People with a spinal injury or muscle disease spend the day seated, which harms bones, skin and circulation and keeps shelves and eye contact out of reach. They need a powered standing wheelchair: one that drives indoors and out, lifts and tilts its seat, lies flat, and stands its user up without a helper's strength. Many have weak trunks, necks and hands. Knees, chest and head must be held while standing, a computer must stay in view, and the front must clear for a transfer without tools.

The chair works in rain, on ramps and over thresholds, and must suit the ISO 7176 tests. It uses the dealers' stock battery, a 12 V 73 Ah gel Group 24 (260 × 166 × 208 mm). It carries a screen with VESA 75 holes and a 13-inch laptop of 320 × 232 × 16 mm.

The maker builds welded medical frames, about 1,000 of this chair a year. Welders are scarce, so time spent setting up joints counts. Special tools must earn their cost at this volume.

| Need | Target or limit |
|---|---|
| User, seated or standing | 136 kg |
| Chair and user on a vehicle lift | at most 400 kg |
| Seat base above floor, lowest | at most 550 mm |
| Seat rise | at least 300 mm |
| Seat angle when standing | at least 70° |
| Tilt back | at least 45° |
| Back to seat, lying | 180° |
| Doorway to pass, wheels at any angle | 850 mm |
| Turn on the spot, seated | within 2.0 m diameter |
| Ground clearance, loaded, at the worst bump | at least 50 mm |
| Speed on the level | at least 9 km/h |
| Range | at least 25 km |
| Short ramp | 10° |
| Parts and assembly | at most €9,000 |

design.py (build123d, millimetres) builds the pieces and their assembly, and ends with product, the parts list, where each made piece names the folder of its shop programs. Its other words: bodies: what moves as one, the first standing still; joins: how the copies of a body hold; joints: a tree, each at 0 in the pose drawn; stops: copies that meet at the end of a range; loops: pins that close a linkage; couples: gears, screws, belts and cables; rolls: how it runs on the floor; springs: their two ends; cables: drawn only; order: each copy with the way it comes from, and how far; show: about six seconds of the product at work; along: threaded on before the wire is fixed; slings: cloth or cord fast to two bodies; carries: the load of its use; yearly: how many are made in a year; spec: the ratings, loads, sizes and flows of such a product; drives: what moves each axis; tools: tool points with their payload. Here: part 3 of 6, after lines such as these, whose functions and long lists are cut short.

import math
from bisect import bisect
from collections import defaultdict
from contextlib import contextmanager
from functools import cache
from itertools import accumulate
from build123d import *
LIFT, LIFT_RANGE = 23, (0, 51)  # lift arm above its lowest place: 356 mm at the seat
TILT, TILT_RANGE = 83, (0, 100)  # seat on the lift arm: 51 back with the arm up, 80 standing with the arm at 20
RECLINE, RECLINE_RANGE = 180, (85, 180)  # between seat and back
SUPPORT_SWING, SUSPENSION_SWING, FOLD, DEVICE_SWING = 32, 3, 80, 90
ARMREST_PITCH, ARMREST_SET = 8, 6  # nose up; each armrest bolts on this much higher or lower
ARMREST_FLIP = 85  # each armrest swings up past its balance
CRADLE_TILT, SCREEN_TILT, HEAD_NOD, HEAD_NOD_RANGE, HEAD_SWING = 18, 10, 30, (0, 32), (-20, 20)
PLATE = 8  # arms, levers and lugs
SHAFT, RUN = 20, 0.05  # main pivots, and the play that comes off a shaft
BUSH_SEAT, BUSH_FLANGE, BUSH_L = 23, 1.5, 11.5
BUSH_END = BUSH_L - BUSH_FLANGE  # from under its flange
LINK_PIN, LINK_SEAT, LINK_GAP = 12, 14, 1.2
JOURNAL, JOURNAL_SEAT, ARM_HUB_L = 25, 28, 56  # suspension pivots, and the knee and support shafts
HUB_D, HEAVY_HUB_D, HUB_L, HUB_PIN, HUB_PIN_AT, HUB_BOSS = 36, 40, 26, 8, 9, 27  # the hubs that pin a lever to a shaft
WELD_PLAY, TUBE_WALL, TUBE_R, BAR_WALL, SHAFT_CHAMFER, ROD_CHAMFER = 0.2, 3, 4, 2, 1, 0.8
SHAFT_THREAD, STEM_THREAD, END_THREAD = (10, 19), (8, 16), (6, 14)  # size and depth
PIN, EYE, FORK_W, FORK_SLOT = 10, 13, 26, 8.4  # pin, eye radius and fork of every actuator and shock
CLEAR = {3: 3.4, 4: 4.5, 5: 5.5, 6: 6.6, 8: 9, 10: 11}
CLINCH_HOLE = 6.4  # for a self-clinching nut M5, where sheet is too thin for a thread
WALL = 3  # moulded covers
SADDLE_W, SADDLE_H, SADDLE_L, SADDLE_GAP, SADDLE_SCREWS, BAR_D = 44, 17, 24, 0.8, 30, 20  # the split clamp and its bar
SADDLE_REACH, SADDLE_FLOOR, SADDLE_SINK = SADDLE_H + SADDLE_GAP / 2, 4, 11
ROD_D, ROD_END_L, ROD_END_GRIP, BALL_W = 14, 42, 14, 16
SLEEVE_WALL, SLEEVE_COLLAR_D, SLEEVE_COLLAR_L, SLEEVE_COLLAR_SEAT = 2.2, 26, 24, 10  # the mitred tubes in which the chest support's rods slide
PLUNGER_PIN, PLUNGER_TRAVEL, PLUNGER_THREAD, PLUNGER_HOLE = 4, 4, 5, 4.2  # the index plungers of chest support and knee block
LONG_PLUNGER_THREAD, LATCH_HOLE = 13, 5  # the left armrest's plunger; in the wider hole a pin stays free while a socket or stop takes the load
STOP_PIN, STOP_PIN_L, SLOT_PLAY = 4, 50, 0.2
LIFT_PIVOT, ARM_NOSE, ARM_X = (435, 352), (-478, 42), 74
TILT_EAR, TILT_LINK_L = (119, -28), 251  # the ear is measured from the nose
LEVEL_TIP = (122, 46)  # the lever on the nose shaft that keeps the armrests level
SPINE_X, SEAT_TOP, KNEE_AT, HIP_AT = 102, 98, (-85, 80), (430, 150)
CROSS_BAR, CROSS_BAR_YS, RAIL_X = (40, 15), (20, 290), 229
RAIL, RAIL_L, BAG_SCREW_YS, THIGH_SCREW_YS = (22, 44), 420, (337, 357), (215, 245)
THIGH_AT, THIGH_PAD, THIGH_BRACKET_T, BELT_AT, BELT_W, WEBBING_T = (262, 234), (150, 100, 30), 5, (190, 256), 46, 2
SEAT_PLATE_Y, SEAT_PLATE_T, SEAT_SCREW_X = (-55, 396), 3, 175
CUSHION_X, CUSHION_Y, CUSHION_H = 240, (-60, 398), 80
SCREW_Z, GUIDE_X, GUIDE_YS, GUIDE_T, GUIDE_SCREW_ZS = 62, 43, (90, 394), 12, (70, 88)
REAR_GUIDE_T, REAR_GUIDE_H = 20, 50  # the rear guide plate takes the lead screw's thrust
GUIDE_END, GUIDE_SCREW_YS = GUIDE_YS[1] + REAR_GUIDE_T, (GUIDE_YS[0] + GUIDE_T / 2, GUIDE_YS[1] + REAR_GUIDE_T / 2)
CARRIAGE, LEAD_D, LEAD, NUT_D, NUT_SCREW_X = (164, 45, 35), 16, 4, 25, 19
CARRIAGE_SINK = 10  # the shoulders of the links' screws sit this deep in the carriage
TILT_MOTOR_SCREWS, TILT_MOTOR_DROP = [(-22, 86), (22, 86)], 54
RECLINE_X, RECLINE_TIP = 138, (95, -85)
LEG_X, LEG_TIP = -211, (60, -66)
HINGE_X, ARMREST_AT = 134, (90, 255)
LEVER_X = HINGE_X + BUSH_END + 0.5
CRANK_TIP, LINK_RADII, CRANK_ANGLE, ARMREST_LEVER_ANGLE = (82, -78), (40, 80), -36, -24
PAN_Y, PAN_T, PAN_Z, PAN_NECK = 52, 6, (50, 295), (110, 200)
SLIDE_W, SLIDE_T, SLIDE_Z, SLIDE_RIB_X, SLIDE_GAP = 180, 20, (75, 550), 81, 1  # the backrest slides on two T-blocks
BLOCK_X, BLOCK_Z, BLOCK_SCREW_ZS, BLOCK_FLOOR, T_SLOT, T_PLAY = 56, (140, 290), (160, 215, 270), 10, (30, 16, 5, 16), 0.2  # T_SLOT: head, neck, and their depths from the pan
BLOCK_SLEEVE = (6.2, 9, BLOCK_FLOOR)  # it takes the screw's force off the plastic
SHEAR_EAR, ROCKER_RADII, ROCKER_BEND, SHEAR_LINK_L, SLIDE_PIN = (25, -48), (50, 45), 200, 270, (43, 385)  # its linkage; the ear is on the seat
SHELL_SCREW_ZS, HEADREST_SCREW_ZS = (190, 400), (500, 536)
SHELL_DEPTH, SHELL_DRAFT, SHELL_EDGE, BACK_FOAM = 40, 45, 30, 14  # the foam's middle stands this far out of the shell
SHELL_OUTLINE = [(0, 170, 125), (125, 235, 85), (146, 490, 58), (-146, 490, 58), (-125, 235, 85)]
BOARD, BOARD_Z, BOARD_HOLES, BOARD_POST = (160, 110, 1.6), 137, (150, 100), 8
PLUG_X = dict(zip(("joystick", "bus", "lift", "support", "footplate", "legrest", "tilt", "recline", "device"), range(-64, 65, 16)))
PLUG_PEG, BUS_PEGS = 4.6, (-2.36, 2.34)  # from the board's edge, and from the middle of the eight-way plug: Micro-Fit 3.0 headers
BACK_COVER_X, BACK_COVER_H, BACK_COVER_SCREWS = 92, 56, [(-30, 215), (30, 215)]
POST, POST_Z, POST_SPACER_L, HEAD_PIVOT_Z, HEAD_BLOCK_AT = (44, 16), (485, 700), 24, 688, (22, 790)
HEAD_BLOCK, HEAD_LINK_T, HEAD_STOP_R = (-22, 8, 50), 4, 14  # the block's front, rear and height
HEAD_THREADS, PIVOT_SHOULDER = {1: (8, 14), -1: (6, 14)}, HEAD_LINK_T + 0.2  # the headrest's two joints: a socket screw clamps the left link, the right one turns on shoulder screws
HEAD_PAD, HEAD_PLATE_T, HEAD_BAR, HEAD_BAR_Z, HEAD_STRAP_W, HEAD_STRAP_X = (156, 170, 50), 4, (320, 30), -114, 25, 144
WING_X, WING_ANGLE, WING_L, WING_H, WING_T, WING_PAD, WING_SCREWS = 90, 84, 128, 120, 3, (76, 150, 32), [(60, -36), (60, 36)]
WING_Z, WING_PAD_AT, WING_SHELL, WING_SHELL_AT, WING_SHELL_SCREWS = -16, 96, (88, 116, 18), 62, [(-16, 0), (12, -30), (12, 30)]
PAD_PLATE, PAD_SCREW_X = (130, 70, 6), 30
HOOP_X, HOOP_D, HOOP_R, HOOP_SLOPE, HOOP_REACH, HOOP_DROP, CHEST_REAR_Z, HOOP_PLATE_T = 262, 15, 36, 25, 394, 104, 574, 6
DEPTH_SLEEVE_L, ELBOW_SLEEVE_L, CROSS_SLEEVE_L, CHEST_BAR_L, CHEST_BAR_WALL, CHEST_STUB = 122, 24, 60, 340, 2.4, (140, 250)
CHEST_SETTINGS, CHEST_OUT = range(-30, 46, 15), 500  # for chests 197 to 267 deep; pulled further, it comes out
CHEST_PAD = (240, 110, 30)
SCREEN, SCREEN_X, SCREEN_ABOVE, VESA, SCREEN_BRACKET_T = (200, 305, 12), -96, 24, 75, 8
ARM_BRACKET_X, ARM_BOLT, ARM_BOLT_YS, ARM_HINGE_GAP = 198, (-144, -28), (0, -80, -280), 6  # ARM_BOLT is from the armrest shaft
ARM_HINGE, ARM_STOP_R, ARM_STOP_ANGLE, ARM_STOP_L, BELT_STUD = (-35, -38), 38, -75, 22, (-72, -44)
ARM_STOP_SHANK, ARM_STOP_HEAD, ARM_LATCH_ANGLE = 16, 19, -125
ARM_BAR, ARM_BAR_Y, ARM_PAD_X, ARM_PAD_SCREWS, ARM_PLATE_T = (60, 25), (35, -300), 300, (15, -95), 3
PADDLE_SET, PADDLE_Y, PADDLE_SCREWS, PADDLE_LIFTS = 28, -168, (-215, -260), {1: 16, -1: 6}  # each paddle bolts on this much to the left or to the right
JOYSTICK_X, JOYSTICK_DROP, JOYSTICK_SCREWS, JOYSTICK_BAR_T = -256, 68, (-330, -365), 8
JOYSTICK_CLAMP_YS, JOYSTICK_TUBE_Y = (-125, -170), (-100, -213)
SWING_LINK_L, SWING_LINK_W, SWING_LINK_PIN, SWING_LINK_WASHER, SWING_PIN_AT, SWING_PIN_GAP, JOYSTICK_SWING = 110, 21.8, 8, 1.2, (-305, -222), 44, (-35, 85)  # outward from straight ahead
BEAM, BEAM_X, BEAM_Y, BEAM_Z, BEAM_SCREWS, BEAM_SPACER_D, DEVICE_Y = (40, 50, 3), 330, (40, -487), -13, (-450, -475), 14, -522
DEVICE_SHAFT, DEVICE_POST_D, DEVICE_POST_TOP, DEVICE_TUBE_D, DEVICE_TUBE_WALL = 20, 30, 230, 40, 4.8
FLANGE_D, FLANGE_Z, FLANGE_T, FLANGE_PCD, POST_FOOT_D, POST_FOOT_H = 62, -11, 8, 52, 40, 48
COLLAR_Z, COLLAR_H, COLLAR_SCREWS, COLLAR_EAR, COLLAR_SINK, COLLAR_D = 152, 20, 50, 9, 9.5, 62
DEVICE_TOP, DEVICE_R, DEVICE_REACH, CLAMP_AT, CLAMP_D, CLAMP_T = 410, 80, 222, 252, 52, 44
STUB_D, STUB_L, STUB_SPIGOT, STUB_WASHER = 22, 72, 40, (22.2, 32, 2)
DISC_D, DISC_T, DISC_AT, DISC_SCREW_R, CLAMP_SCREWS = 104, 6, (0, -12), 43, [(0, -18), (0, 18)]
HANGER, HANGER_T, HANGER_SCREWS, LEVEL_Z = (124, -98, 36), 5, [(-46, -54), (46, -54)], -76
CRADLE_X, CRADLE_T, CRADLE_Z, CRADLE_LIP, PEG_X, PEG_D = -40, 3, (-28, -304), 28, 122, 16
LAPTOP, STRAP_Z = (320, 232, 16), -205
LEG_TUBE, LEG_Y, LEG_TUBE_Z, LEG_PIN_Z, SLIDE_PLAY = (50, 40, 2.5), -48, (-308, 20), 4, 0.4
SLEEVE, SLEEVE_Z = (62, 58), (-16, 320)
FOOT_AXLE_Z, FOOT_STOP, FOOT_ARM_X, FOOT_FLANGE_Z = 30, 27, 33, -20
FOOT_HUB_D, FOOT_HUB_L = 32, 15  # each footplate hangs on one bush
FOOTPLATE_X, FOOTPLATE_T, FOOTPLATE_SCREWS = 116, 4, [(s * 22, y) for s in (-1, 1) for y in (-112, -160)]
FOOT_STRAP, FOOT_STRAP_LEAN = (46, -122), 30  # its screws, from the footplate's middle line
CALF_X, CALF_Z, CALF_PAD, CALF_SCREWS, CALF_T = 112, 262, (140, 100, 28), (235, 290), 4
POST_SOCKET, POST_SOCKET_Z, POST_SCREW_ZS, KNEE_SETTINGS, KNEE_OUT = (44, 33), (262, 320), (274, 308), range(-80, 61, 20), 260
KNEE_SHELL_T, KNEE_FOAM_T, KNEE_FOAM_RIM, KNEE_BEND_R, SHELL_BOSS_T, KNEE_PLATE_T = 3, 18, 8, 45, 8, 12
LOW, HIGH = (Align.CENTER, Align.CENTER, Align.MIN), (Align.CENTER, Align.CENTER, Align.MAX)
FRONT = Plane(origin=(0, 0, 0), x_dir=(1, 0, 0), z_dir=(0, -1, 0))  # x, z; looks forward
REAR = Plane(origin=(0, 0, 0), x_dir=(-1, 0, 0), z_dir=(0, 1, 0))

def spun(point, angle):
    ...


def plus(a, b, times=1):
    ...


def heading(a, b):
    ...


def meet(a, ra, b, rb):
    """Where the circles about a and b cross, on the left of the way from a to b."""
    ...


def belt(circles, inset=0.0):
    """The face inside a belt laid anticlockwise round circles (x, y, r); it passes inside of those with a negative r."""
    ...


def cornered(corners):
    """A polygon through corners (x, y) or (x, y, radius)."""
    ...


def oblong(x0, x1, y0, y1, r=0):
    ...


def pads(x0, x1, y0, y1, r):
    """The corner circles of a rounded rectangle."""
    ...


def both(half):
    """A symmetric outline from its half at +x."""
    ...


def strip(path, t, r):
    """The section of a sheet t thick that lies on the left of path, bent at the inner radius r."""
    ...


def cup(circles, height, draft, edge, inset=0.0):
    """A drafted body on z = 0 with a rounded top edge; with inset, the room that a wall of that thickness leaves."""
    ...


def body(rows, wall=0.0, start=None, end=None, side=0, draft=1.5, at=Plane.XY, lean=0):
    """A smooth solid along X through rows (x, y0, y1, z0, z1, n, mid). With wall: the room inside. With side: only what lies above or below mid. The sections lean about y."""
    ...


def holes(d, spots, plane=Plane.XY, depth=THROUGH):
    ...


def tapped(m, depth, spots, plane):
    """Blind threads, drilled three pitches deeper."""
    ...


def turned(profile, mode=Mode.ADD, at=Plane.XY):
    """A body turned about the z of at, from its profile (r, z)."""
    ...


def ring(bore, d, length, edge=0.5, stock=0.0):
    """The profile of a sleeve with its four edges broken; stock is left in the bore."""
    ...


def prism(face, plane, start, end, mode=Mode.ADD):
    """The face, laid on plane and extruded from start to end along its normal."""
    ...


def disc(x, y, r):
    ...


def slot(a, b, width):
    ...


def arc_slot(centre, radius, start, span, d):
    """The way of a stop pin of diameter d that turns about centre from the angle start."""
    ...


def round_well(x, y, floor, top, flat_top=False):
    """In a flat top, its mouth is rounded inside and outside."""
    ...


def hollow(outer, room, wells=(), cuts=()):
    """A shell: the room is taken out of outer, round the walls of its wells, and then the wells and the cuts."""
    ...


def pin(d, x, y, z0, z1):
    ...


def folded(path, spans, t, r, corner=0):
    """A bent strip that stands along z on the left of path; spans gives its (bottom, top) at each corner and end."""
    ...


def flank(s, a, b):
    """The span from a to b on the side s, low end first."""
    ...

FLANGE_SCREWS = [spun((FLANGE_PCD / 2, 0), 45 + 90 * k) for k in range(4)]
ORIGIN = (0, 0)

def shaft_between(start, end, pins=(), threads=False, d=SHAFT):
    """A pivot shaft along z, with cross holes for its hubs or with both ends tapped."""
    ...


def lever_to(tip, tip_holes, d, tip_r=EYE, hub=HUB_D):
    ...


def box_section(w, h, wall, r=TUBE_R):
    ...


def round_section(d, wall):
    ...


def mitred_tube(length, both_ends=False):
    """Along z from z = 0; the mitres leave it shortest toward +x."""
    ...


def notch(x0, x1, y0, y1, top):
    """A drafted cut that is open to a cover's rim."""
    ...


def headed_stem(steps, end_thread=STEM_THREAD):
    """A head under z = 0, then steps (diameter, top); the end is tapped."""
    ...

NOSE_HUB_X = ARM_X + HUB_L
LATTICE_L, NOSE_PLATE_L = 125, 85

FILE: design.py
@cache
def make_lattice_plate():
    x, y = ARM_X + PLATE - 3, LATTICE_L / 2
    with BuildPart() as plate:
        extrude(oblong(-x, x, -y, y, 4), 4)
        for s in (-1, 1):
            extrude(cornered([(s * 14, 0, 4), (s * 64, -38, 4), (s * 64, 38, 4)]), 4, dir=(0, 0, 1), mode=Mode.SUBTRACT)
            extrude(cornered([(0, s * 10, 4), (52, s * 49, 4), (-52, s * 49, 4)]), 4, dir=(0, 0, 1), mode=Mode.SUBTRACT)
    return plate.part


@cache
def make_nose_plate():
    x, y = ARM_X + PLATE - 3, NOSE_PLATE_L / 2
    with BuildPart() as plate:
        extrude(oblong(-x, x, -y, y, 4), 4)
        extrude(oblong(-40, 40, -14, 22, 8), 4, mode=Mode.SUBTRACT)
    return plate.part


@cache
def make_nose_shaft():
    return shaft_between(-LEVER_X - HUB_L, SPINE_X + BUSH_END, [-LEVER_X - HUB_PIN_AT, HUB_PIN_AT - NOSE_HUB_X, NOSE_HUB_X - HUB_PIN_AT])


@cache
def make_level_lever():
    return lever_to(LEVEL_TIP, [LEVEL_TIP], 8, 17)


@cache
def make_tilt_link():
    with BuildPart() as link:
        extrude(belt([(0, 0, 21), (TILT_LINK_L, 0, 16)]), PLATE)
        holes(LINK_SEAT, [ORIGIN, (TILT_LINK_L, 0)])
    return link.part


GUIDES = [(-GUIDE_X, SCREW_Z), (GUIDE_X, SCREW_Z)]


def guide_plate(front):
    top, t = SEAT_TOP - 2, GUIDE_T if front else REAR_GUIDE_T
    low = [(76, 44, 3), (76, 62, 3), (SPINE_X, 62)] if front else [(SPINE_X, top - REAR_GUIDE_H)]
    with BuildPart() as plate:
        extrude(cornered(both(low + [(SPINE_X, top)])), t)
        holes(CLEAR[10], GUIDES)
        holes(LINK_SEAT if front else LINK_PIN + 0.5, [(0, SCREW_Z)])
        if not front:
            holes(CLEAR[6], TILT_MOTOR_SCREWS)
        for s in (-1, 1):
            tapped(*END_THREAD, [(z, t / 2) for z in GUIDE_SCREW_ZS], Plane.YZ.offset(s * SPINE_X))
    return plate.part


@cache
def make_front_guide_plate():
    return guide_plate(True)


@cache
def make_rear_guide_plate():
    return guide_plate(False)


@cache
def make_guide_rod():
    return shaft_between(GUIDE_YS[0] + GUIDE_T, GUIDE_YS[1], threads=True)


@cache
def make_carriage():
    """z looks forward."""
    w, d, h = CARRIAGE
    with BuildPart() as carriage:
        Box(w, h, d)
        holes(BUSH_SEAT, [(-GUIDE_X, 0), (GUIDE_X, 0)])
        holes(NUT_D, [ORIGIN])
        tapped(5, 14, [(-NUT_SCREW_X, 0), (NUT_SCREW_X, 0)], Plane.XY.offset(-d / 2))
        for s in (-1, 1):
            holes(10, [ORIGIN], Plane.YZ.offset(s * w / 2), w / 2 - GUIDE_X)
            holes(LINK_PIN, [ORIGIN], Plane.YZ.offset(s * w / 2), CARRIAGE_SINK)
    return carriage.part


# ================================================================ seat
BAR_BOTTOM = SEAT_TOP - CROSS_BAR[1]
RAIL_Y, RAIL_SCREW_Z = sum(CROSS_BAR_YS) / 2, SEAT_TOP - CROSS_BAR[1] / 2
BAR_END_SCREWS, SHEAR_PIN = (-10, 10), plus(HIP_AT, SHEAR_EAR)


@cache
def make_seat_spine():
    w = CROSS_BAR[0] / 2 + WELD_PLAY / 2
    with BuildPart() as spine:
        extrude(belt([(*KNEE_AT, 22), (0, 0, 22), (95, -22, -60), (425, 60, 22), (*SHEAR_PIN, 13), (*HIP_AT, 20), (HIP_AT[0] - 32, SEAT_TOP + 12, -12), (SEAT_PLATE_Y[0] - 1, SEAT_TOP + 20, -20)]), PLATE)
        for y in CROSS_BAR_YS:
            extrude(oblong(y - w, y + w, BAR_BOTTOM, SEAT_TOP + 1), PLATE, mode=Mode.SUBTRACT)
        holes(BUSH_SEAT, [ORIGIN, HIP_AT])
        holes(JOURNAL_SEAT, [KNEE_AT])
        holes(10, [SHEAR_PIN])
        holes(CLEAR[6], [(y, z) for y in GUIDE_SCREW_YS for z in GUIDE_SCREW_ZS])
    return spine.part


@cache
def make_cross_bar():
    with BuildPart() as bar:
        Box(2 * RAIL_X, *CROSS_BAR)
        holes(6, [(-SEAT_SCREW_X, 0), (SEAT_SCREW_X, 0)])
        for s in (-1, 1):
            tapped(6, 15, [(y, 0) for y in BAR_END_SCREWS], Plane.YZ.offset(s * RAIL_X))
    return bar.part


def profile_of(outer, voids):
    return Face(outer.outer_wire(), [void.outer_wire() for void in voids])


@cache
def make_seat_rail():
    """x looks outward, y up from the top; the T-slot takes accessories."""
    w, h = RAIL
    groove = [(w, -33), (w - 3, -33), (w - 3, -37), (w - 10, -37), (w - 10, -21), (w - 3, -21), (w - 3, -25), (w, -25)]
    with BuildPart() as rail:
        extrude(profile_of(cornered([(0, 0, 1), (0, -h, 3), (w, -h, 3), *groove, (w, 0, 2)]), [oblong(4, w - 5, -15, -3, 1), oblong(3.5, 8.5, 4 - h, -19, 1)]), RAIL_L / 2, both=True)
        holes(CLEAR[6], [(RAIL_SCREW_Z - SEAT_TOP, y - RAIL_Y + d) for y in CROSS_BAR_YS for d in BAR_END_SCREWS], Plane.YZ)
        holes(CLEAR[6], [(RAIL_SCREW_Z - SEAT_TOP, s * (y - RAIL_Y)) for s in (-1, 1) for y in BAG_SCREW_YS + THIGH_SCREW_YS], Plane.YZ)
    return rail.part


SEAT_SCREWS = [(s * SEAT_SCREW_X, y) for s in (-1, 1) for y in CROSS_BAR_YS]


@cache
def make_seat_plate():
    x = RAIL_X + RAIL[0] - 1
    with BuildPart() as plate:
        extrude(oblong(-x, x, *SEAT_PLATE_Y, 14), SEAT_PLATE_T)
        holes(CLEAR[6], SEAT_SCREWS)
    return plate.part


@cache
def make_seat_cushion():
    with BuildPart() as cushion:
        add(cup(pads(-CUSHION_X, CUSHION_X, *CUSHION_Y, 40), CUSHION_H, 3, 26))
        for s in (-1, 1):  # a trough for each thigh
            prism(disc(s * 105, CUSHION_H + 440, 450), FRONT, -CUSHION_Y[1] - 1, 1 - CUSHION_Y[0], Mode.SUBTRACT)
    return cushion.part


THIGH_PAD_SCREWS = [plus(THIGH_AT, (s * PAD_SCREW_X, 0)) for s in (-1, 1)]

@cache
def make_thigh_bracket():
    """It carries the thigh pad and the belt."""
    (front, rear), z = THIGH_SCREW_YS, RAIL_SCREW_Z
    with BuildPart() as bracket:
        extrude(belt([(front, z - 2, 14), (rear, z - 2, 14), (rear + 52, z + 72, -40), (*THIGH_PAD_SCREWS[1], 20), (*BELT_AT, 16), (front - 48, z + 80, -40)]), THIGH_BRACKET_T)
        holes(CLEAR[6], [(front, z), (rear, z), *THIGH_PAD_SCREWS])
        holes(6, [BELT_AT])
    return bracket.part


@cache
def make_thigh_pad():
    return dished_pad(*THIGH_PAD, 30, 12, 600, 4)


# ================================================================ back
BLOCK_SCREWS = [(s * BLOCK_X, z) for s in (-1, 1) for z in BLOCK_SCREW_ZS]
SHELL_SCREWS = [(s * SLIDE_RIB_X, z) for s in (-1, 1) for z in SHELL_SCREW_ZS]
HOOP_SCREWS = [(s * SLIDE_RIB_X, z) for s in (-1, 1) for z in HEADREST_SCREW_ZS]
BOARD_SCREWS = [(a * BOARD_HOLES[0] / 2, BOARD_Z + b * BOARD_HOLES[1] / 2) for a in (-1, 1) for b in (-1, 1)]
SHELL_Y, SHELL_SHAPE, SLIDE_REAR = PAN_Y - SLIDE_T - SHELL_DEPTH, (SHELL_OUTLINE, SHELL_DEPTH, SHELL_DRAFT, SHELL_EDGE), PAN_Y - SLIDE_GAP
CHEST_REAR = (SLIDE_REAR + HOOP_PLATE_T + BAR_D / 2, CHEST_REAR_Z)
HEAD_PIVOT = (SLIDE_REAR + HOOP_PLATE_T + POST_SPACER_L + POST[1] / 2, HEAD_PIVOT_Z)


def back_hinge(lever):
    low = [(40, -40, -17), (*RECLINE_TIP, EYE - 1), (126, 10, -36)] if lever else [(58, 48, 18)]
    with BuildPart() as hinge:
        extrude(belt([(0, 0, 22), *low, (*ARMREST_AT, 21), (PAN_Y + 4, PAN_Z[1] - 10, 12), (-2, 115, -40)]), PLATE)
        holes(BUSH_SEAT, [ORIGIN, ARMREST_AT])
        if lever:
            holes(PIN, [RECLINE_TIP])
    return hinge.part


@cache
def make_left_back_hinge():
    return back_hinge(True)


@cache
def make_right_back_hinge():
    return back_hinge(False)


@cache
def make_back_pan():
    """The right side is cut back for the slide's linkage."""
    (bottom, top), (low, high), x = PAN_Z, PAN_NECK, BACK_COVER_X + 1
    with BuildPart() as pan:
        extrude(cornered([(-x, bottom, 2), (HINGE_X, bottom, 2), (HINGE_X, top, 2), (-x, top, 2), (-x, high, 4), (-HINGE_X, high, 2), (-HINGE_X, low, 2), (-x, low, 4)]), PAN_T)
        holes(6, BLOCK_SCREWS)
        holes(3, BOARD_SCREWS)
        holes(5, BACK_COVER_SCREWS)
    return pan.part


def t_section(play):
    """Half of the T about its middle line, from the head's face to the lips."""
    head, neck, lips, floor = T_SLOT
    return [(head / 2 - play, PAN_Y - floor + play), (head / 2 - play, PAN_Y - lips - play), (neck / 2 - play, PAN_Y - lips - play)]


@cache
def make_slide_block():
    half = t_section(T_PLAY)
    with BuildPart() as block:
        prism(cornered(both([*half, (half[-1][0], PAN_Y)])), Plane.XY, *BLOCK_Z)
        holes(BLOCK_SLEEVE[1], [(0, z) for z in BLOCK_SCREW_ZS], FRONT)
        holes(SADDLE_SINK, [(0, z) for z in BLOCK_SCREW_ZS], FRONT, PAN_Y - BLOCK_FLOOR)
    return block.part


@cache
def make_back_slide():
    y, x = PAN_Y - SLIDE_T, SLIDE_W / 2
    groove = [*t_section(0), (T_SLOT[1] / 2, SLIDE_REAR)]
    web = BLOCK_X - T_SLOT[0] / 2 - 4
    half = [(x, y, 1), (x, SLIDE_REAR, 1), *((BLOCK_X + a, b) for a, b in reversed(groove)), *((BLOCK_X - a, b) for a, b in groove),
            (web, SLIDE_REAR, 1), (web, y + 4, 2), (8, y + 4, 2), (8, SLIDE_REAR, 1)]
    with BuildPart() as slide:
        prism(cornered(both(half)), Plane.XY, *SLIDE_Z)
        holes(6, HOOP_SCREWS + [(0, z) for z in HEADREST_SCREW_ZS], FRONT)
        holes(5, SHELL_SCREWS, FRONT)
        holes(10, [SLIDE_PIN], Plane.YZ.offset(-x), x - BLOCK_X - T_SLOT[0] / 2)
    return slide.part


def rocker_angle(recline):
    """Of the rocker's rear arm, in the back's frame."""
    return heading(ARMREST_AT, meet(ARMREST_AT, ROCKER_RADII[0], spun(SHEAR_EAR, recline - 90), SHEAR_LINK_L))


ROCKER_REAR, ROCKER_FRONT = (ROCKER_RADII[0], 0), spun((ROCKER_RADII[1], 0), ROCKER_BEND)
SLIDE_LINK_L = math.dist(plus(ARMREST_AT, spun(ROCKER_FRONT, rocker_angle(RECLINE))), SLIDE_PIN)


def slide_rise(recline):
    """The backrest slides down by 70 as the hip opens, so that it stays on the user's back."""
    y, z = plus(ARMREST_AT, spun(ROCKER_FRONT, rocker_angle(recline)))
    return z + math.sqrt(SLIDE_LINK_L**2 - (y - SLIDE_PIN[0]) ** 2) - SLIDE_PIN[1]


@cache
def make_slide_rocker():
    with BuildPart() as rocker:
        extrude(belt([(*ROCKER_REAR, 11), (0, 0, 19), (*ROCKER_FRONT, 11), (1, -3, 19)]), PLATE)
        holes(BUSH_SEAT, [ORIGIN])
        holes(10, [ROCKER_REAR, ROCKER_FRONT])
    return rocker.part


def flat_link(length, width, d):
    with BuildPart() as link:
        extrude(slot(ORIGIN, (length, 0), width), PLATE)
        holes(d, [ORIGIN, (length, 0)])
    return link.part


@cache
def make_shear_link():
    return flat_link(SHEAR_LINK_L, 21, LINK_SEAT)


@cache
def make_slide_link():
    return flat_link(SLIDE_LINK_L, 21, LINK_SEAT)


def back_shell_cuts():
    return [pin(CLEAR[5], *spot, SHELL_DEPTH - 8, SHELL_DEPTH + 2) for spot in SHELL_SCREWS]


@cache
def make_back_shell():
    with BuildPart() as shell:
        hollow(cup(*SHELL_SHAPE), cup(*SHELL_SHAPE, WALL), cuts=back_shell_cuts())
        for s in (-1, 1):
            for z in (325, 370, 415, 460):  # beads
                prism(slot((s * 125, z), (s * 144, z), 7), Plane.XY, SHELL_DEPTH - 1, SHELL_DEPTH + 1.5)
    return shell.part


@cache
def make_back_cushion():
    with BuildPart() as cushion:
        add(cup(SHELL_OUTLINE, 60, 6, 26).moved(Pos(0, 0, -1) * Rot(0, 180, 0)))
        prism(disc(0, -BACK_FOAM - 440, 440), FRONT, -560, 0, Mode.SUBTRACT)  # hollow between the side bolsters
        prism(disc(560, -BACK_FOAM - 10 - 1100, 1100), Plane.YZ, -230, 230, Mode.SUBTRACT)  # the bolsters run out at the shoulders
        add(cup(*SHELL_SHAPE, WALL))
    return cushion.part


def back_cover_cuts():
    z = ARMREST_AT[1]
    return [*(notch(*flank(s, BACK_COVER_X - 16, BACK_COVER_X + 10), z - 30, z + 16, 45) for s in (-1, 1)), notch(-72, 72, 56, 80, 30), *(pin(CLEAR[5], *spot, -2, WALL + 2) for spot in BACK_COVER_SCREWS)]


@cache
def make_back_cover():
    shape = (pads(-BACK_COVER_X, BACK_COVER_X, 66, 292, 18), BACK_COVER_H, 4, 8)
    with BuildPart() as cover:
        hollow(cup(*shape), cup(*shape, WALL), [round_well(*spot, WALL, BACK_COVER_H, True) for spot in BACK_COVER_SCREWS], back_cover_cuts())
        prism(slot((0, 100), (0, 250), 14), Plane.XY, BACK_COVER_H - 0.8, BACK_COVER_H + 1, Mode.SUBTRACT)
    return cover.part


@cache
def make_seat_board():
    """The bare board of the seat module."""
    w, h, t = BOARD
    with BuildPart() as board:
        extrude(oblong(-w / 2, w / 2, -h / 2, h / 2), t)
        holes(3.2, [(x, z - BOARD_Z) for x, z in BOARD_SCREWS])
        holes(3, [(dx - x, PLUG_PEG - h / 2) for name, x in PLUG_X.items() for dx in (BUS_PEGS if name == "bus" else (0,))])
    return board.part


@cache
def make_hip_shaft():
    x = LEVER_X + HUB_L
    return shaft_between(-x, x, [s * (LEVER_X + HUB_PIN_AT) for s in (-1, 1)])


HIP_SPACER_X = SPINE_X + PLATE + BUSH_FLANGE + 0.3
HIP_SPACER_L = HINGE_X - BUSH_FLANGE - 0.2 - HIP_SPACER_X


@cache
def make_hip_spacer():
    with BuildPart() as spacer:
        turned(ring(SHAFT + 0.2, 30, HIP_SPACER_L))
    return spacer.part


CRANK_PIN = spun((LINK_RADII[0], 0), CRANK_ANGLE)


@cache
def make_link_lever():
    return lever_to((LINK_RADII[1], 0), [(r, 0) for r in LINK_RADII], 8, 11)


@cache
def make_crank_lever():
    """Short, to pass the seat plate when fully standing."""
    return lever_to(CRANK_PIN, [CRANK_PIN], 8, 11)


@cache
def make_bell_crank():
    with BuildPart() as crank:
        extrude(belt([(0, 0, HUB_BOSS), (30, -52, -20), (*CRANK_TIP, EYE), (56, -22, 17)]), PLATE)
        holes(HUB_D + WELD_PLAY, [ORIGIN])
        holes(8, [CRANK_TIP, CRANK_PIN])
    return crank.part


def post_section():
    w, d = POST[0] / 2, POST[1] / 2
    ribs = [p for x in (17, 11) for p in ((x + 1.5, d), (x + 1, d - 2), (x - 1, d - 2), (x - 1.5, d))]
    return cornered(both([(w, -d, 1.5), (w, d, 1.5), *ribs]))


@cache
def make_headrest_post():
    with BuildPart() as post:
        prism(post_section(), Plane.XY, *POST_Z)
        holes(CLEAR[6], [(0, z) for z in HEADREST_SCREW_ZS], FRONT)
        holes(STOP_PIN, [(0, HEAD_PIVOT_Z - HEAD_STOP_R)], Plane.YZ)
        for s in (-1, 1):
            tapped(*HEAD_THREADS[s], [(0, HEAD_PIVOT_Z)], Plane.YZ.offset(s * POST[0] / 2))
    return post.part


HEAD_SCREWS = [(0, -15), (0, 15)]


@cache
def make_headrest_block():
    front, rear, h = HEAD_BLOCK
    with BuildPart() as block:
        extrude(oblong(-POST[0] / 2, POST[0] / 2, front, rear), h / 2, both=True)
        holes(CLEAR[5], HEAD_SCREWS, FRONT)
        holes(STOP_PIN, [(-HEAD_STOP_R, 0)], Plane.YZ)
        for s in (-1, 1):
            tapped(*HEAD_THREADS[s], [ORIGIN], Plane.YZ.offset(s * POST[0] / 2))
    return block.part


@cache
def make_headrest_link():
    """A stop pin runs in the slot at each end."""
    with BuildPart() as link:
        extrude(belt([(*HEAD_PIVOT, HEAD_STOP_R + 7), (*HEAD_BLOCK_AT, HEAD_STOP_R + 7)]), HEAD_LINK_T)
        holes(8.4, [HEAD_PIVOT, HEAD_BLOCK_AT])
        for pivot, pin_angle, (low, high) in ((HEAD_PIVOT, -90, HEAD_SWING), (HEAD_BLOCK_AT, 180, HEAD_NOD_RANGE)):
            extrude(arc_slot(pivot, HEAD_STOP_R, pin_angle + low, high - low, STOP_PIN), HEAD_LINK_T, mode=Mode.SUBTRACT)
    return link.part


@cache
def make_head_plate():
    """Behind the pad; the cross bar at its foot takes the strap."""
    w, h, bar, low, high = HEAD_PAD[0] / 2 - 2, HEAD_PAD[1] / 2 - 14, HEAD_BAR[0] / 2, HEAD_BAR_Z - HEAD_BAR[1] / 2, HEAD_BAR_Z + HEAD_BAR[1] / 2
    with BuildPart() as plate:
        extrude(cornered(both([(bar, low, 8), (bar, high, 8), (26, high, 6), (26, -h, 6), (w, -h, 20), (w, h, 20)])), HEAD_PLATE_T)
        holes(5, HEAD_SCREWS + [(s * x, z) for s in (-1, 1) for x, z in (*(plus(spot, (0, WING_Z)) for spot in WING_SCREWS), (HEAD_STRAP_X, HEAD_BAR_Z))])
    return plate.part


WING_LEG = Plane((WING_X, 0, 0), x_dir=(*spun((1, 0), -WING_ANGLE), 0), z_dir=(*spun((0, 1), -WING_ANGLE), 0))  # its inner face; z looks outward


@cache
def make_wing_plate():
    """The slots set the width between the wings."""
    tip = plus((WING_X, 0), spun((WING_L, 0), -WING_ANGLE))
    with BuildPart() as plate:
        folded([(WING_SCREWS[0][0] - 18, 0), (WING_X, 0), tip], [(-WING_H / 2, WING_H / 2)] * 3, WING_T, 3, 20)
        for x, z in WING_SCREWS:
            prism(slot((x - 8, z), (x + 8, z), CLEAR[5]), FRONT, -WING_T, 0, Mode.SUBTRACT)
        holes(CLINCH_HOLE, [plus((WING_SHELL_AT, 0), spot) for spot in WING_SHELL_SCREWS], WING_LEG, WING_T + 1)
    return plate.part


def wing_shell_cuts():
    return [pin(CLEAR[5], *spot, -2, WALL + 2) for spot in WING_SHELL_SCREWS]


@cache
def make_wing_shell():
    w, h, t = WING_SHELL
    shape = (pads(-w / 2, w / 2, -h / 2, h / 2, 34), t, 2, 11)
    with BuildPart() as shell:
        hollow(cup(*shape), cup(*shape, WALL), [round_well(*spot, WALL, t, True) for spot in WING_SHELL_SCREWS], wing_shell_cuts())
    return shell.part


@cache
def make_wing_pad():
    w, h, t = WING_PAD
    with BuildPart() as pad:
        add(cup(pads(-w / 2, w / 2, -h / 2, h / 2, 30), t, 5, 18))
    return pad.part


@cache
def make_pad_plate():
    w, h, t = PAD_PLATE
    with BuildPart() as plate:
        extrude(oblong(-w / 2, w / 2, -h / 2, h / 2, 14), t)
        holes(6, [(s * PAD_SCREW_X, 0) for s in (-1, 1)])
    return plate.part


def dished_pad(w, h, t, corner, edge, r, depth):
    """A foam pad, hollowed about y."""
    with BuildPart() as pad:
        add(cup(pads(-w / 2, w / 2, -h / 2, h / 2, corner), t, 5, edge))
        prism(disc(0, t - depth + r, r), FRONT, -h, h, Mode.SUBTRACT)
    return pad.part


@cache
def make_head_pad():
    return dished_pad(*HEAD_PAD, 40, 20, 190, 10)


@cache
def make_chest_pad():
    return dished_pad(*CHEST_PAD, 34, 12, 450, 10)


@cache
def make_hoop_plate():
    x, (low, high) = SLIDE_W / 2 + 4, HEADREST_SCREW_ZS
    with BuildPart() as plate:
        extrude(oblong(-x, x, low - 13, CHEST_REAR_Z + 8, 8), HOOP_PLATE_T)
        holes(CLEAR[6], HOOP_SCREWS + [(0, low), (0, high)])
    return plate.part


@cache
def make_hoop_bar():
    return mitred_tube(2 * HOOP_X, True)


@cache
def make_depth_sleeve():
    return mitred_tube(DEPTH_SLEEVE_L)


@cache
def make_elbow_sleeve():
    return mitred_tube(ELBOW_SLEEVE_L)


@cache
def make_cross_sleeve():
    return mitred_tube(CROSS_SLEEVE_L)


COLLAR_NOSE = SLEEVE_COLLAR_L - SLEEVE_COLLAR_SEAT  # what stands out beyond the sleeve


def sleeve_collar_blank():
    r, a, b, h = SLEEVE_COLLAR_D / 2, (HOOP_D + 0.5) / 2, (BAR_D + 0.3) / 2, SLEEVE_COLLAR_L
    with BuildPart() as collar:
        turned([(a + 0.8, 0), (r - 1, 0), (r, 1), (r, h - 1), (r - 1, h), (b + 0.5, h), (b, h - 0.5), (b, COLLAR_NOSE), (a, COLLAR_NOSE), (a, 0.8)])
    return collar.part


@cache
def make_sleeve_collar():
    """Its mouth lies on z = 0; the thread takes an index plunger or a set screw."""
    with BuildPart() as collar:
        add(sleeve_collar_blank())
        holes(8, [(0, COLLAR_NOSE / 2)], FRONT.offset(SLEEVE_COLLAR_D / 2), SLEEVE_COLLAR_D / 2)
    return collar.part


CHEST_AT = plus(plus(CHEST_REAR, spun((-HOOP_REACH, 0), HOOP_SLOPE)), (0, -HOOP_DROP))
HOOP_TAIL, HOOP_BEND, LATCH_AT = -CHEST_SETTINGS[0] - 2, 90 - HOOP_SLOPE, DEPTH_SLEEVE_L + COLLAR_NOSE / 2
HOOP_PATH = [(0, HOOP_TAIL), (0, HOOP_REACH), plus((0, HOOP_REACH), spun((0, HOOP_DROP - BAR_D / 2), HOOP_BEND))]  # (y, z)
DIMPLE_DEPTH = PLUNGER_THREAD + PLUNGER_TRAVEL - (SLEEVE_COLLAR_D - HOOP_D) / 2 + 0.3


@cache
def make_chest_hoop():
    """It slides along z in the depth sleeve; the plunger drops into one of its holes."""
    with BuildPart() as hoop:
        with BuildLine():
            path = FilletPolyline(*((0, *point) for point in HOOP_PATH), radius=HOOP_R)
        with BuildSketch(Plane(path @ 0, z_dir=path % 0)):
            Circle(HOOP_D / 2)
        sweep()
        chamfer([edge for face in hoop.faces().filter_by(GeomType.PLANE) for edge in face.edges()], ROD_CHAMFER)
        holes(PLUNGER_HOLE, [(0, LATCH_AT - setting) for setting in CHEST_SETTINGS], FRONT.offset(HOOP_D / 2), DIMPLE_DEPTH)
    return hoop.part


@cache
def make_chest_bar():
    with BuildPart() as bar:
        extrude(round_section(BAR_D, CHEST_BAR_WALL), CHEST_BAR_L / 2, both=True)
    return bar.part


@cache
def make_chest_stub():
    """Welded into the chest bar; it slides in the cross sleeve."""
    with BuildPart() as stub:
        prism(disc(0, 0, HOOP_D / 2), Plane.XY, *CHEST_STUB)
    return stub.part


VESA_Y = -VESA / 2 - 25
VESA_HOLES = [(a * VESA / 2, VESA_Y + b * VESA / 2) for a in (-1, 1) for b in (-1, 1)]


@cache
def make_screen_bracket():
    """VESA 75."""
    with BuildPart() as bracket:
        extrude(cornered(both([(48, -110, 8), (48, -12, 8), (16, 26, 8)])), SCREEN_BRACKET_T)
        holes(CLEAR[4], VESA_HOLES)
        holes(6, [ORIGIN])
    return bracket.part


# ================================================================ armrests and device arm
ARM_HINGE_X = ARM_BRACKET_X + HUB_L + ARM_HINGE_GAP
ARM_BAR_X = ARM_HINGE_X + PLATE + ARM_BAR[0] / 2
ARM_PIVOT = plus(ARM_BOLT, ARM_HINGE)
ARM_STOP = plus(ARM_PIVOT, spun((ARM_STOP_R, 0), ARM_STOP_ANGLE))
ARM_LATCH = plus(ARM_HINGE, spun((ARM_STOP_R, 0), ARM_LATCH_ANGLE))
ARM_PAD_ROWS = [(s, -w, w, -h, h, 3.5, 0) for s, w, h in ((0, 54, 52), (60, 60, 58), (150, 58, 52), (226, 52, 44))]
PADDLE_MID = 32
PADDLE_ROWS = [(s, -w, w, low, high, (2.6, 2.4), PADDLE_MID) for s, w, low, high in ((0, 46, -4, 58), (45, 58, -12, 66), (100, 70, -8, 62), (158, 72, 16, 50))]


@cache
def make_armrest_shaft():
    x = ARM_BRACKET_X + HUB_L
    return shaft_between(-x, x, [s * (hub + HUB_PIN_AT) for s in (-1, 1) for hub in (LEVER_X, ARM_BRACKET_X)])


@cache
def make_armrest_bracket():
    """The tie rods hold it level; it carries the armrest's hinge pin and stop pin, the latch's hole and the belt's stud."""
    stud, catch = plus(ARM_BOLT, BELT_STUD), plus(ARM_BOLT, ARM_LATCH)
    with BuildPart() as bracket:
        extrude(belt([(0, 0, HUB_BOSS), (*ARM_PIVOT, 22), (*stud, 11), (*catch, 9), (*ARM_STOP, 14), (-96, -118, -56)]), PLATE)
        holes(HUB_D + WELD_PLAY, [ORIGIN])
        holes(SHAFT + WELD_PLAY, [ARM_PIVOT])
        holes(ARM_STOP_SHANK + WELD_PLAY, [ARM_STOP])
        holes(LATCH_HOLE, [catch])
        holes(6, [stud])
    return bracket.part


HINGE_HUB_X = ARM_BRACKET_X + HUB_L + BUSH_FLANGE + 0.2
HINGE_PIN_L = PLATE + HUB_L + 2 * BUSH_FLANGE + 0.4


@cache
def make_hinge_pin():
    return headed_stem([(SHAFT - RUN, HINGE_PIN_L)], SHAFT_THREAD)


@cache
def make_stop_pin():
    """Its head is welded to the bracket, and its shank reaches across the gap to the hinge's slot."""
    head, shank, tip, neck = ARM_STOP_HEAD / 2, ARM_STOP_SHANK / 2, PIN / 2, PLATE + ARM_HINGE_GAP - 1
    with BuildPart() as stop:
        turned([(0, -3), (head - 0.5, -3), (head, -2.5), (head, 0), (shank, 0), (shank, neck - 0.5), (shank - 0.5, neck), (tip, neck), (tip, ARM_STOP_L - 0.5), (tip - 0.5, ARM_STOP_L), (0, ARM_STOP_L)])
    return stop.part


@cache
def make_hinge_hub():
    with BuildPart() as hub:
        turned(ring(BUSH_SEAT, HUB_D, HUB_L))
    return hub.part


@cache
def make_armrest_hinge():
    """Two holes in front set the armrest's angle; the slot's ends hold it down and up. The thread takes the latch, on the side of the device arm."""
    front = [spun((ARM_BOLT_YS[1], 0), s * ARMREST_SET) for s in (-1, 1)]
    lobes = [(*plus(ARM_HINGE, spun((ARM_STOP_R, 0), ARM_STOP_ANGLE + ARMREST_FLIP * k / 2)), 16) for k in range(3)]
    with BuildPart() as hinge:
        extrude(belt([(0, 0, 13), (*front[0], 11), (*front[1], 14), (*ARM_LATCH, 10), *lobes]), PLATE)
        holes(HUB_D + WELD_PLAY, [ARM_HINGE])
        holes(CLEAR[8], [ORIGIN, *front])
        holes(8, [ARM_LATCH])
        extrude(arc_slot(ARM_HINGE, ARM_STOP_R, ARM_STOP_ANGLE, ARMREST_FLIP, PIN), PLATE, mode=Mode.SUBTRACT)
    return hinge.part


@cache
def make_armrest_bar():
    """z looks forward."""
    w, h = ARM_BAR[0] / 2, ARM_BAR[1] / 2
    with BuildPart() as bar:
        prism(profile_of(oblong(-w, w, -h, h, 2), [oblong(*flank(s, 5.5, w - 8), 5 - h, h - 5, 2) for s in (-1, 1)]), Plane.XY, -ARM_BAR_Y[0], -ARM_BAR_Y[1])
        for s in (-1, 1):
            holes(8, [(0, -y) for y in ARM_BOLT_YS], Plane.YZ.offset(s * w), 9)
        holes(5, [(0, -y) for y in ARM_PAD_SCREWS + PADDLE_SCREWS], FRONT)
        holes(6, [(0, -y) for y in JOYSTICK_CLAMP_YS], FRONT)
    return bar.part


@cache
def make_arm_plate():
    with BuildPart() as plate:
        extrude(oblong(-46, 46, -140, 36, 20), ARM_PLATE_T)
        holes(CLEAR[5], [(s * (ARM_PAD_X - ARM_BAR_X), y) for s in (-1, 1) for y in ARM_PAD_SCREWS])
    return plate.part


@cache
def make_arm_pad():
    """A trough for the forearm, closed behind the elbow."""
    with BuildPart() as pad:
        add(body(ARM_PAD_ROWS, start=(30, "dome"), end=(12, "flat"), side=1, draft=3, at=Plane((0, 64, 0), x_dir=(0, -1, 0))))
        turned([(0, -36), (50, -36, 46), (50, 200), (0, 200)], Mode.SUBTRACT, Plane((0, 0, 72), x_dir=(0, 0, 1), z_dir=(0, -1, 0)))
    return pad.part


@cache
def make_paddle_plate():
    rear, front = PADDLE_SCREWS
    with BuildPart() as plate:
        extrude(oblong(-38, 38, front - 14, rear + 16, 12), ARM_PLATE_T)
        holes(CLEAR[5], [(s * PADDLE_SET, y) for s in (-1, 1) for y in PADDLE_SCREWS])
    return plate.part


@cache
def make_hand_paddle():
    """Domed under the palm, and flared for the fingers; a flat under it lies on its plate."""
    with BuildPart() as paddle:
        add(body(PADDLE_ROWS, start=(24, "dome"), end=(22, "dome"), draft=3, at=Plane((0, 0, 0), x_dir=(0, -1, 0))))
        split(bisect_by=Plane.XY)
    return paddle.part


# the swing-away mount: two equal links keep the console pointing ahead
SWING_PINS = [SWING_PIN_AT, plus(SWING_PIN_AT, spun((-SWING_PIN_GAP, 0), -sum(JOYSTICK_SWING) / 2))]
SWING_LINK_ANGLE = -90 - JOYSTICK_SWING[0]
CONSOLE_PINS = [plus(point, spun((SWING_LINK_L, 0), SWING_LINK_ANGLE)) for point in SWING_PINS]
JOYSTICK_POST_AT, CONSOLE_SCREWS = (-ARM_BAR_X, JOYSTICK_TUBE_Y[1]), [(JOYSTICK_X, y) for y in JOYSTICK_SCREWS]


@cache
def make_joystick_tube():
    return mitred_tube(JOYSTICK_TUBE_Y[0] - JOYSTICK_TUBE_Y[1])


@cache
def make_joystick_post():
    return mitred_tube(JOYSTICK_DROP - SADDLE_REACH)


@cache
def make_joystick_base():
    with BuildPart() as base:
        extrude(belt([(*JOYSTICK_POST_AT, 15), (*SWING_PINS[1], 11), (*SWING_PINS[0], 12)]), JOYSTICK_BAR_T)
        holes(6, SWING_PINS)
    return base.part


@cache
def make_swing_link():
    return flat_link(SWING_LINK_L, SWING_LINK_W, SWING_LINK_PIN)


@cache
def make_joystick_bar():
    with BuildPart() as bar:
        extrude(belt([(*CONSOLE_PINS[0], 11), (*CONSOLE_PINS[1], 11), (*CONSOLE_SCREWS[1], 13)]), JOYSTICK_BAR_T)
        holes(CLEAR[5], CONSOLE_SCREWS)
        holes(6, CONSOLE_PINS)
    return bar.part


BEAM_BOLT_YS = (ARM_BOLT_YS[0], ARM_BOLT_YS[2])


@cache
def make_device_beam():
    """z looks forward."""
    with BuildPart() as beam:
        prism(box_section(*BEAM), Plane.XY, -BEAM_Y[0], -BEAM_Y[1])
        holes(CLEAR[8], [(-BEAM_Z, -y) for y in BEAM_BOLT_YS], Plane.YZ)
        holes(BEAM_SPACER_D + 0.5, [(-BEAM_Z, -y) for y in BEAM_BOLT_YS], Plane.YZ.offset(-BEAM[0] / 2), BEAM[2] + 1)  # the spacers pass through this wall
        holes(CLEAR[6], [(0, -y) for y in BEAM_SCREWS], Plane.YZ)
    return beam.part


FOOT_PIN_Z = POST_FOOT_H - 16


def post_foot_blank():
    r, a, b, h = FLANGE_D / 2, (DEVICE_POST_D + 0.1) / 2, POST_FOOT_D / 2, POST_FOOT_H
    with BuildPart() as foot:
        turned([(a + 0.5, 0), (r - 0.5, 0), (r, 0.5), (r, FLANGE_T - 1), (r - 1, FLANGE_T), (b, FLANGE_T), (b, h - 1.5), (b - 1.5, h), (a + 0.5, h), (a, h - 0.5), (a, 0.5)])
    return foot.part


def make_post_foot():
    with BuildPart() as foot:
        add(post_foot_blank())
        holes(CLEAR[5], FLANGE_SCREWS)
        holes(HUB_PIN, [(0, FOOT_PIN_Z)], Plane.YZ)
    return foot.part


@cache
def make_device_post():
    """Its top slides into the tube."""
    with BuildPart() as post:
        Cylinder(DEVICE_POST_D / 2, DEVICE_POST_TOP - FLANGE_Z, align=LOW)
        holes(HUB_PIN, [(0, FOOT_PIN_Z)], Plane.YZ)
    return post.part


def collar_half(bore, tie, cap=False):
    """Half of a split collar, on the side of +y; two screws through the cap draw it shut, and one through tie joins the post's collar to the tube's."""
    d, screws = COLLAR_D, [(s * COLLAR_SCREWS / 2, COLLAR_H / 2) for s in (-1, 1)]
    with BuildPart() as half:
        with BuildSketch():
            Circle(d / 2)
            Circle(bore / 2, mode=Mode.SUBTRACT)
            add(oblong(-d, d, -d, SADDLE_GAP), mode=Mode.SUBTRACT)
        extrude(amount=COLLAR_H)
        holes(CLEAR[5] if cap else 5, screws, FRONT)
        if cap:
            holes(COLLAR_SINK, screws, REAR.offset(d / 2), d / 2 - COLLAR_EAR)
        holes(tie, [(0, COLLAR_SCREWS / 2)])
    return half.part


def make_post_collar():
    return collar_half(DEVICE_POST_D, CLEAR[5])


def make_post_collar_cap():
    return collar_half(DEVICE_POST_D, CLEAR[5], cap=True)


def make_tube_collar():
    return collar_half(DEVICE_TUBE_D, 5)


def make_tube_collar_cap():
    return collar_half(DEVICE_TUBE_D, 5, cap=True)


DEVICE_TUBE_PATH = [(0, 0, COLLAR_Z), (0, 0, DEVICE_TOP), (-DEVICE_REACH, 0, DEVICE_TOP)]


@cache
def make_device_tube():
    with BuildPart() as tube:
        with BuildLine():
            path = FilletPolyline(*DEVICE_TUBE_PATH, radius=DEVICE_R)
        with BuildSketch(Plane(path @ 0, z_dir=path % 0)):
            Circle(DEVICE_TUBE_D / 2)
            Circle(DEVICE_TUBE_D / 2 - DEVICE_TUBE_WALL, mode=Mode.SUBTRACT)
        sweep()
    return tube.part


STUB_COLLAR = CLAMP_AT - DEVICE_REACH - CLAMP_D / 2 - 0.5
STUB_PIN_AT = STUB_COLLAR + CLAMP_D + STUB_WASHER[2] + 0.8 + STOP_PIN / 2
# the cross pin keeps the clamp on the stub, and its ends meet the disc
CRADLE_SWING = math.degrees(math.asin(CLAMP_T / math.hypot(STOP_PIN_L - 1.2, STOP_PIN)) - math.atan2(STOP_PIN, STOP_PIN_L - 1.2))


def tube_stub_blank():
    a, b, r = (DEVICE_TUBE_D - 2 * DEVICE_TUBE_WALL - 0.2) / 2, DEVICE_TUBE_D / 2 - 1, (STUB_D - RUN) / 2
    with BuildPart() as stub:
        turned([(0, -STUB_SPIGOT), (a - 1, -STUB_SPIGOT), (a, 1 - STUB_SPIGOT), (a, 0), (b - 0.5, 0), (b, 0.5), (b, STUB_COLLAR - 0.5), (b - 0.5, STUB_COLLAR), (r, STUB_COLLAR), (r, STUB_L - 1), (r - 1, STUB_L), (0, STUB_L)])
    return stub.part


@cache
def make_tube_stub():
    """Its spigot is bonded into the tube's end."""
    with BuildPart() as stub:
        add(tube_stub_blank())
        holes(STOP_PIN, [(0, STUB_PIN_AT)], FRONT)
    return stub.part


def cradle_clamp_blank():
    r, t = CLAMP_D / 2, CLAMP_T / 2
    with BuildPart() as puck:
        turned([(0, -t), (r - 1, -t), (r, 1 - t), (r, t - 2), (r - 2, t), (0, t)])
    return puck.part


@cache
def make_cradle_clamp():
    """It turns on the stub, and a screw in its face sets it."""
    with BuildPart() as clamp:
        add(cradle_clamp_blank())
        holes(STUB_D, [ORIGIN], Plane.YZ)
        holes(8, [ORIGIN], Plane.XY.offset(CLAMP_T / 2), CLAMP_T / 2)
        tapped(6, 13, CLAMP_SCREWS, Plane.XY.offset(-CLAMP_T / 2))
    return clamp.part


DISC_SCREWS = [plus(DISC_AT, spun((DISC_SCREW_R, 0), angle)) for angle in (55, 125, 270)]


@cache
def make_tilt_disc():
    """The slots let the cradle be set level."""
    with BuildPart() as plate:
        extrude(disc(*DISC_AT, DISC_D / 2), DISC_T)
        holes(CLEAR[6], CLAMP_SCREWS)
        for spot in DISC_SCREWS:
            extrude(arc_slot(DISC_AT, DISC_SCREW_R, heading(DISC_AT, spot) - 6, 12, 6.4), DISC_T, mode=Mode.SUBTRACT)
    return plate.part

@cache
def make_hanger():
    w, bottom, top = HANGER
    with BuildPart() as hanger:
        extrude(cornered([(-w / 2, bottom, 4), (w / 2, bottom, 4), (w / 2, top, 16), (-w / 2, top, 4)]), HANGER_T)
        holes(13, CLAMP_SCREWS)  # round the heads of the clamp's screws
        holes(CLEAR[6], DISC_SCREWS)
        holes(CLEAR[5], HANGER_SCREWS)
    return hanger.part


PEGS = [(s * PEG_X, CRADLE_Z[1] - PEG_D / 2) for s in (-1, 1)]


@cache
def make_cradle():
    """Its face lies on y = 0. The top lip is bent forward and down on both sides of the hanger; the laptop stands on a peg in each ear."""
    (top, bottom), (x, z), side = CRADLE_Z, PEGS[1], HANGER[0] / 2 + 2
    half = [(0, bottom + 12, 200), (84, bottom + 4, 30), (x - 4, z - 24, 16), (x + 26, z - 4, 16), (x - 18, bottom + 40, 20), (x - 18, top - 66, 25), (152, top - 40, 10), (152, top + 6)]
    with BuildPart() as cradle:
        prism(strip([(CRADLE_T, bottom - 40), (CRADLE_T, top), plus((CRADLE_T, top), spun((0, CRADLE_LIP), 120))], CRADLE_T, 3), Plane.YZ, -160, 160)
        prism(cornered(both(half)), FRONT, -10, 40, Mode.INTERSECT)
        prism(oblong(-CRADLE_X - side, side - CRADLE_X, top - CRADLE_LIP + 8, top + 20, 1), FRONT, -10, 40, Mode.SUBTRACT)
        with BuildSketch(FRONT):
            with Locations((0, STRAP_Z + 16)):
                with GridLocations(11, 44, 15, 4):
                    SlotOverall(39, 5.5, rotation=90)
        extrude(amount=-CRADLE_T, mode=Mode.SUBTRACT)
        holes(CLEAR[5], [*PEGS, *((x - CRADLE_X, z) for x, z in HANGER_SCREWS)], FRONT, 4)
        holes(CLEAR[6], [plus(DISC_SCREWS[2], (-CRADLE_X, 0))], FRONT, 4)
    return cradle.part


# ================================================================ the rods that keep the armrests level; points are in the seat's frame
LEVEL_ROD_L = math.dist(LEVEL_TIP, plus(HIP_AT, CRANK_TIP))
CRANK = heading(HIP_AT, meet(HIP_AT, math.hypot(*CRANK_TIP), spun(LEVEL_TIP, -TILT), LEVEL_ROD_L)) - heading(ORIGIN, CRANK_TIP)
ARMREST_PIN = spun((LINK_RADII[1], 0), ARMREST_LEVER_ANGLE)
ARMREST_ROD_L = math.dist(spun(CRANK_PIN, CRANK), plus(spun(ARMREST_AT, 90 - RECLINE), spun(ARMREST_PIN, LIFT - TILT - ARMREST_PITCH)))
ROD_THREAD = (8, ROD_END_GRIP + 4)


def tie_rod(centres):
    """Both ends are tapped M8."""
    length = round(centres) - 2 * (ROD_END_L - ROD_END_GRIP)
    with BuildPart() as rod:
        Cylinder(ROD_D / 2, length)
        chamfer(rod.edges().filter_by(GeomType.CIRCLE), ROD_CHAMFER)
        for s in (-1, 1):
            tapped(*ROD_THREAD, [ORIGIN], Plane.XY.offset(s * length / 2))
    return rod.part


@cache
def make_level_rod():
    return tie_rod(LEVEL_ROD_L)


@cache
def make_armrest_rod():
    return tie_rod(ARMREST_ROD_L)


# ================================================================ legrest, footplates and knee block
KNEE_PLATE_Y, KNEE_PLATE_Z = LEG_Y + LEG_TUBE[1] / 2, (-28, LEG_TUBE_Z[1])
LEG_HUB_X = -LEG_X + PLATE / 2 - HUB_L
FOOT_AXLE, FOOT_PIN, FOOT_AXLE_X = (LEG_Y, FOOT_AXLE_Z), (LEG_Y, FOOT_AXLE_Z - FOOT_STOP), FOOT_ARM_X + FOOT_HUB_L + 0.3
CALF_HOLES, POST_SCREWS = ([(s * SADDLE_SCREWS / 2, z) for s in (-1, 1) for z in zs] for zs in (CALF_SCREWS, POST_SCREW_ZS))
KNEE_LATCH_Z = sum(POST_SOCKET_Z) / 2


@cache
def make_knee_shaft():
    return shaft_between(-LEG_HUB_X - HUB_L, SPINE_X + BUSH_END, [-LEG_HUB_X - HUB_PIN_AT, HUB_PIN_AT - NOSE_HUB_X, NOSE_HUB_X - HUB_PIN_AT], d=JOURNAL)


@cache
def make_leg_lever():
    """Cranked, to pass the actuator's rod with the legs up."""
    with BuildPart() as lever:
        extrude(belt([(0, 0, HUB_BOSS), (16, -56, 14), (*LEG_TIP, EYE - 1), (56, -28, -22)]), PLATE)
        holes(HEAVY_HUB_D + WELD_PLAY, [ORIGIN])
        holes(PIN, [LEG_TIP])
    return lever.part


@cache
def make_knee_cheek():
    with BuildPart() as cheek:
        extrude(belt([(0, 0, HUB_BOSS), (-24, 14, 8), (-24, -22, 8)]), PLATE)
        holes(HEAVY_HUB_D + WELD_PLAY, [ORIGIN])
    return cheek.part


@cache
def make_knee_plate():
    with BuildPart() as plate:
        extrude(oblong(-ARM_X, ARM_X, *KNEE_PLATE_Z, 1), KNEE_PLATE_T)
    return plate.part


@cache
def make_leg_tube():
    with BuildPart() as tube:
        prism(box_section(*LEG_TUBE), Plane.XY, *LEG_TUBE_Z)
        holes(PIN, [(0, LEG_PIN_Z)], Plane.YZ)
    return tube.part


@cache
def make_leg_sleeve():
    w, d = SLEEVE[0] / 2, SLEEVE[1] / 2
    a, b = LEG_TUBE[0] / 2 + SLIDE_PLAY, LEG_TUBE[1] / 2 + SLIDE_PLAY
    flutes = [p for y in (-19, 19) for p in ((w, y - 2), (w - 1.5, y - 1), (w - 1.5, y + 1), (w, y + 2))]
    with BuildPart() as sleeve:
        prism(profile_of(cornered(both([(w, -d, 6), *flutes, (w, d, 6)])), [oblong(-a, a, -b, b, 3)]), Plane.XY, *SLEEVE_Z)
        holes(SHAFT, [(0, FOOT_AXLE_Z)], Plane.YZ)
        holes(PIN, [(0, FOOT_PIN[1])], Plane.YZ)
        holes(6, POST_SCREWS, FRONT.offset(d), 10)
        holes(5, CALF_HOLES, FRONT.offset(-d), 10)
    return sleeve.part


@cache
def make_foot_axle():
    return shaft_between(-FOOT_AXLE_X, FOOT_AXLE_X, threads=True)


@cache
def make_footplate_hub():
    with BuildPart() as hub:
        turned(ring(BUSH_SEAT, FOOT_HUB_D, FOOT_HUB_L))
    return hub.part


def footplate_arm(s):
    x, low, (front, rear) = FOOT_ARM_X, FOOT_FLANGE_Z - PLATE, (-178, -94)
    with BuildPart() as arm:
        prism(cornered([(front, -7), (rear, -7), (rear, -2, 2), (-70, -2, 3), (-64, -9, 5), (-26, -9, 22), (-10, 14, 22), (-10, 40, 10), (-45, 58, 20), (front, 8, 8)]), Plane.YZ, x, x + PLATE)
        prism(strip([(x, -6), (x, low), (FOOTPLATE_X + 36, low)], PLATE, 12), FRONT, -rear, -front)
        holes(FOOT_HUB_D + WELD_PLAY, [FOOT_AXLE], Plane.YZ.offset(x), PLATE + 1)
        with BuildSketch(Plane.YZ.offset(x)):  # the stop pin runs in this slot
            with BuildLine(mode=Mode.PRIVATE):
                travel = CenterArc(FOOT_AXLE, FOOT_STOP, -90, FOLD)
            SlotArc(travel, PIN + 0.2)
        extrude(amount=PLATE, mode=Mode.SUBTRACT)
        holes(CLEAR[6], [(FOOTPLATE_X + dx, y) for dx, y in FOOTPLATE_SCREWS])
        if s < 0:
            mirror(about=Plane.YZ, mode=Mode.REPLACE)
    return arm.part


@cache
def make_left_footplate_arm():
    return footplate_arm(1)


@cache
def make_right_footplate_arm():
    return footplate_arm(-1)


FOOTPLATE_PLAN = [(-52, -274, 30), (52, -274, 30), (0, -76, 56)]
STRAP_SCREWS = [(s * FOOT_STRAP[0], FOOT_STRAP[1]) for s in (-1, 1)]
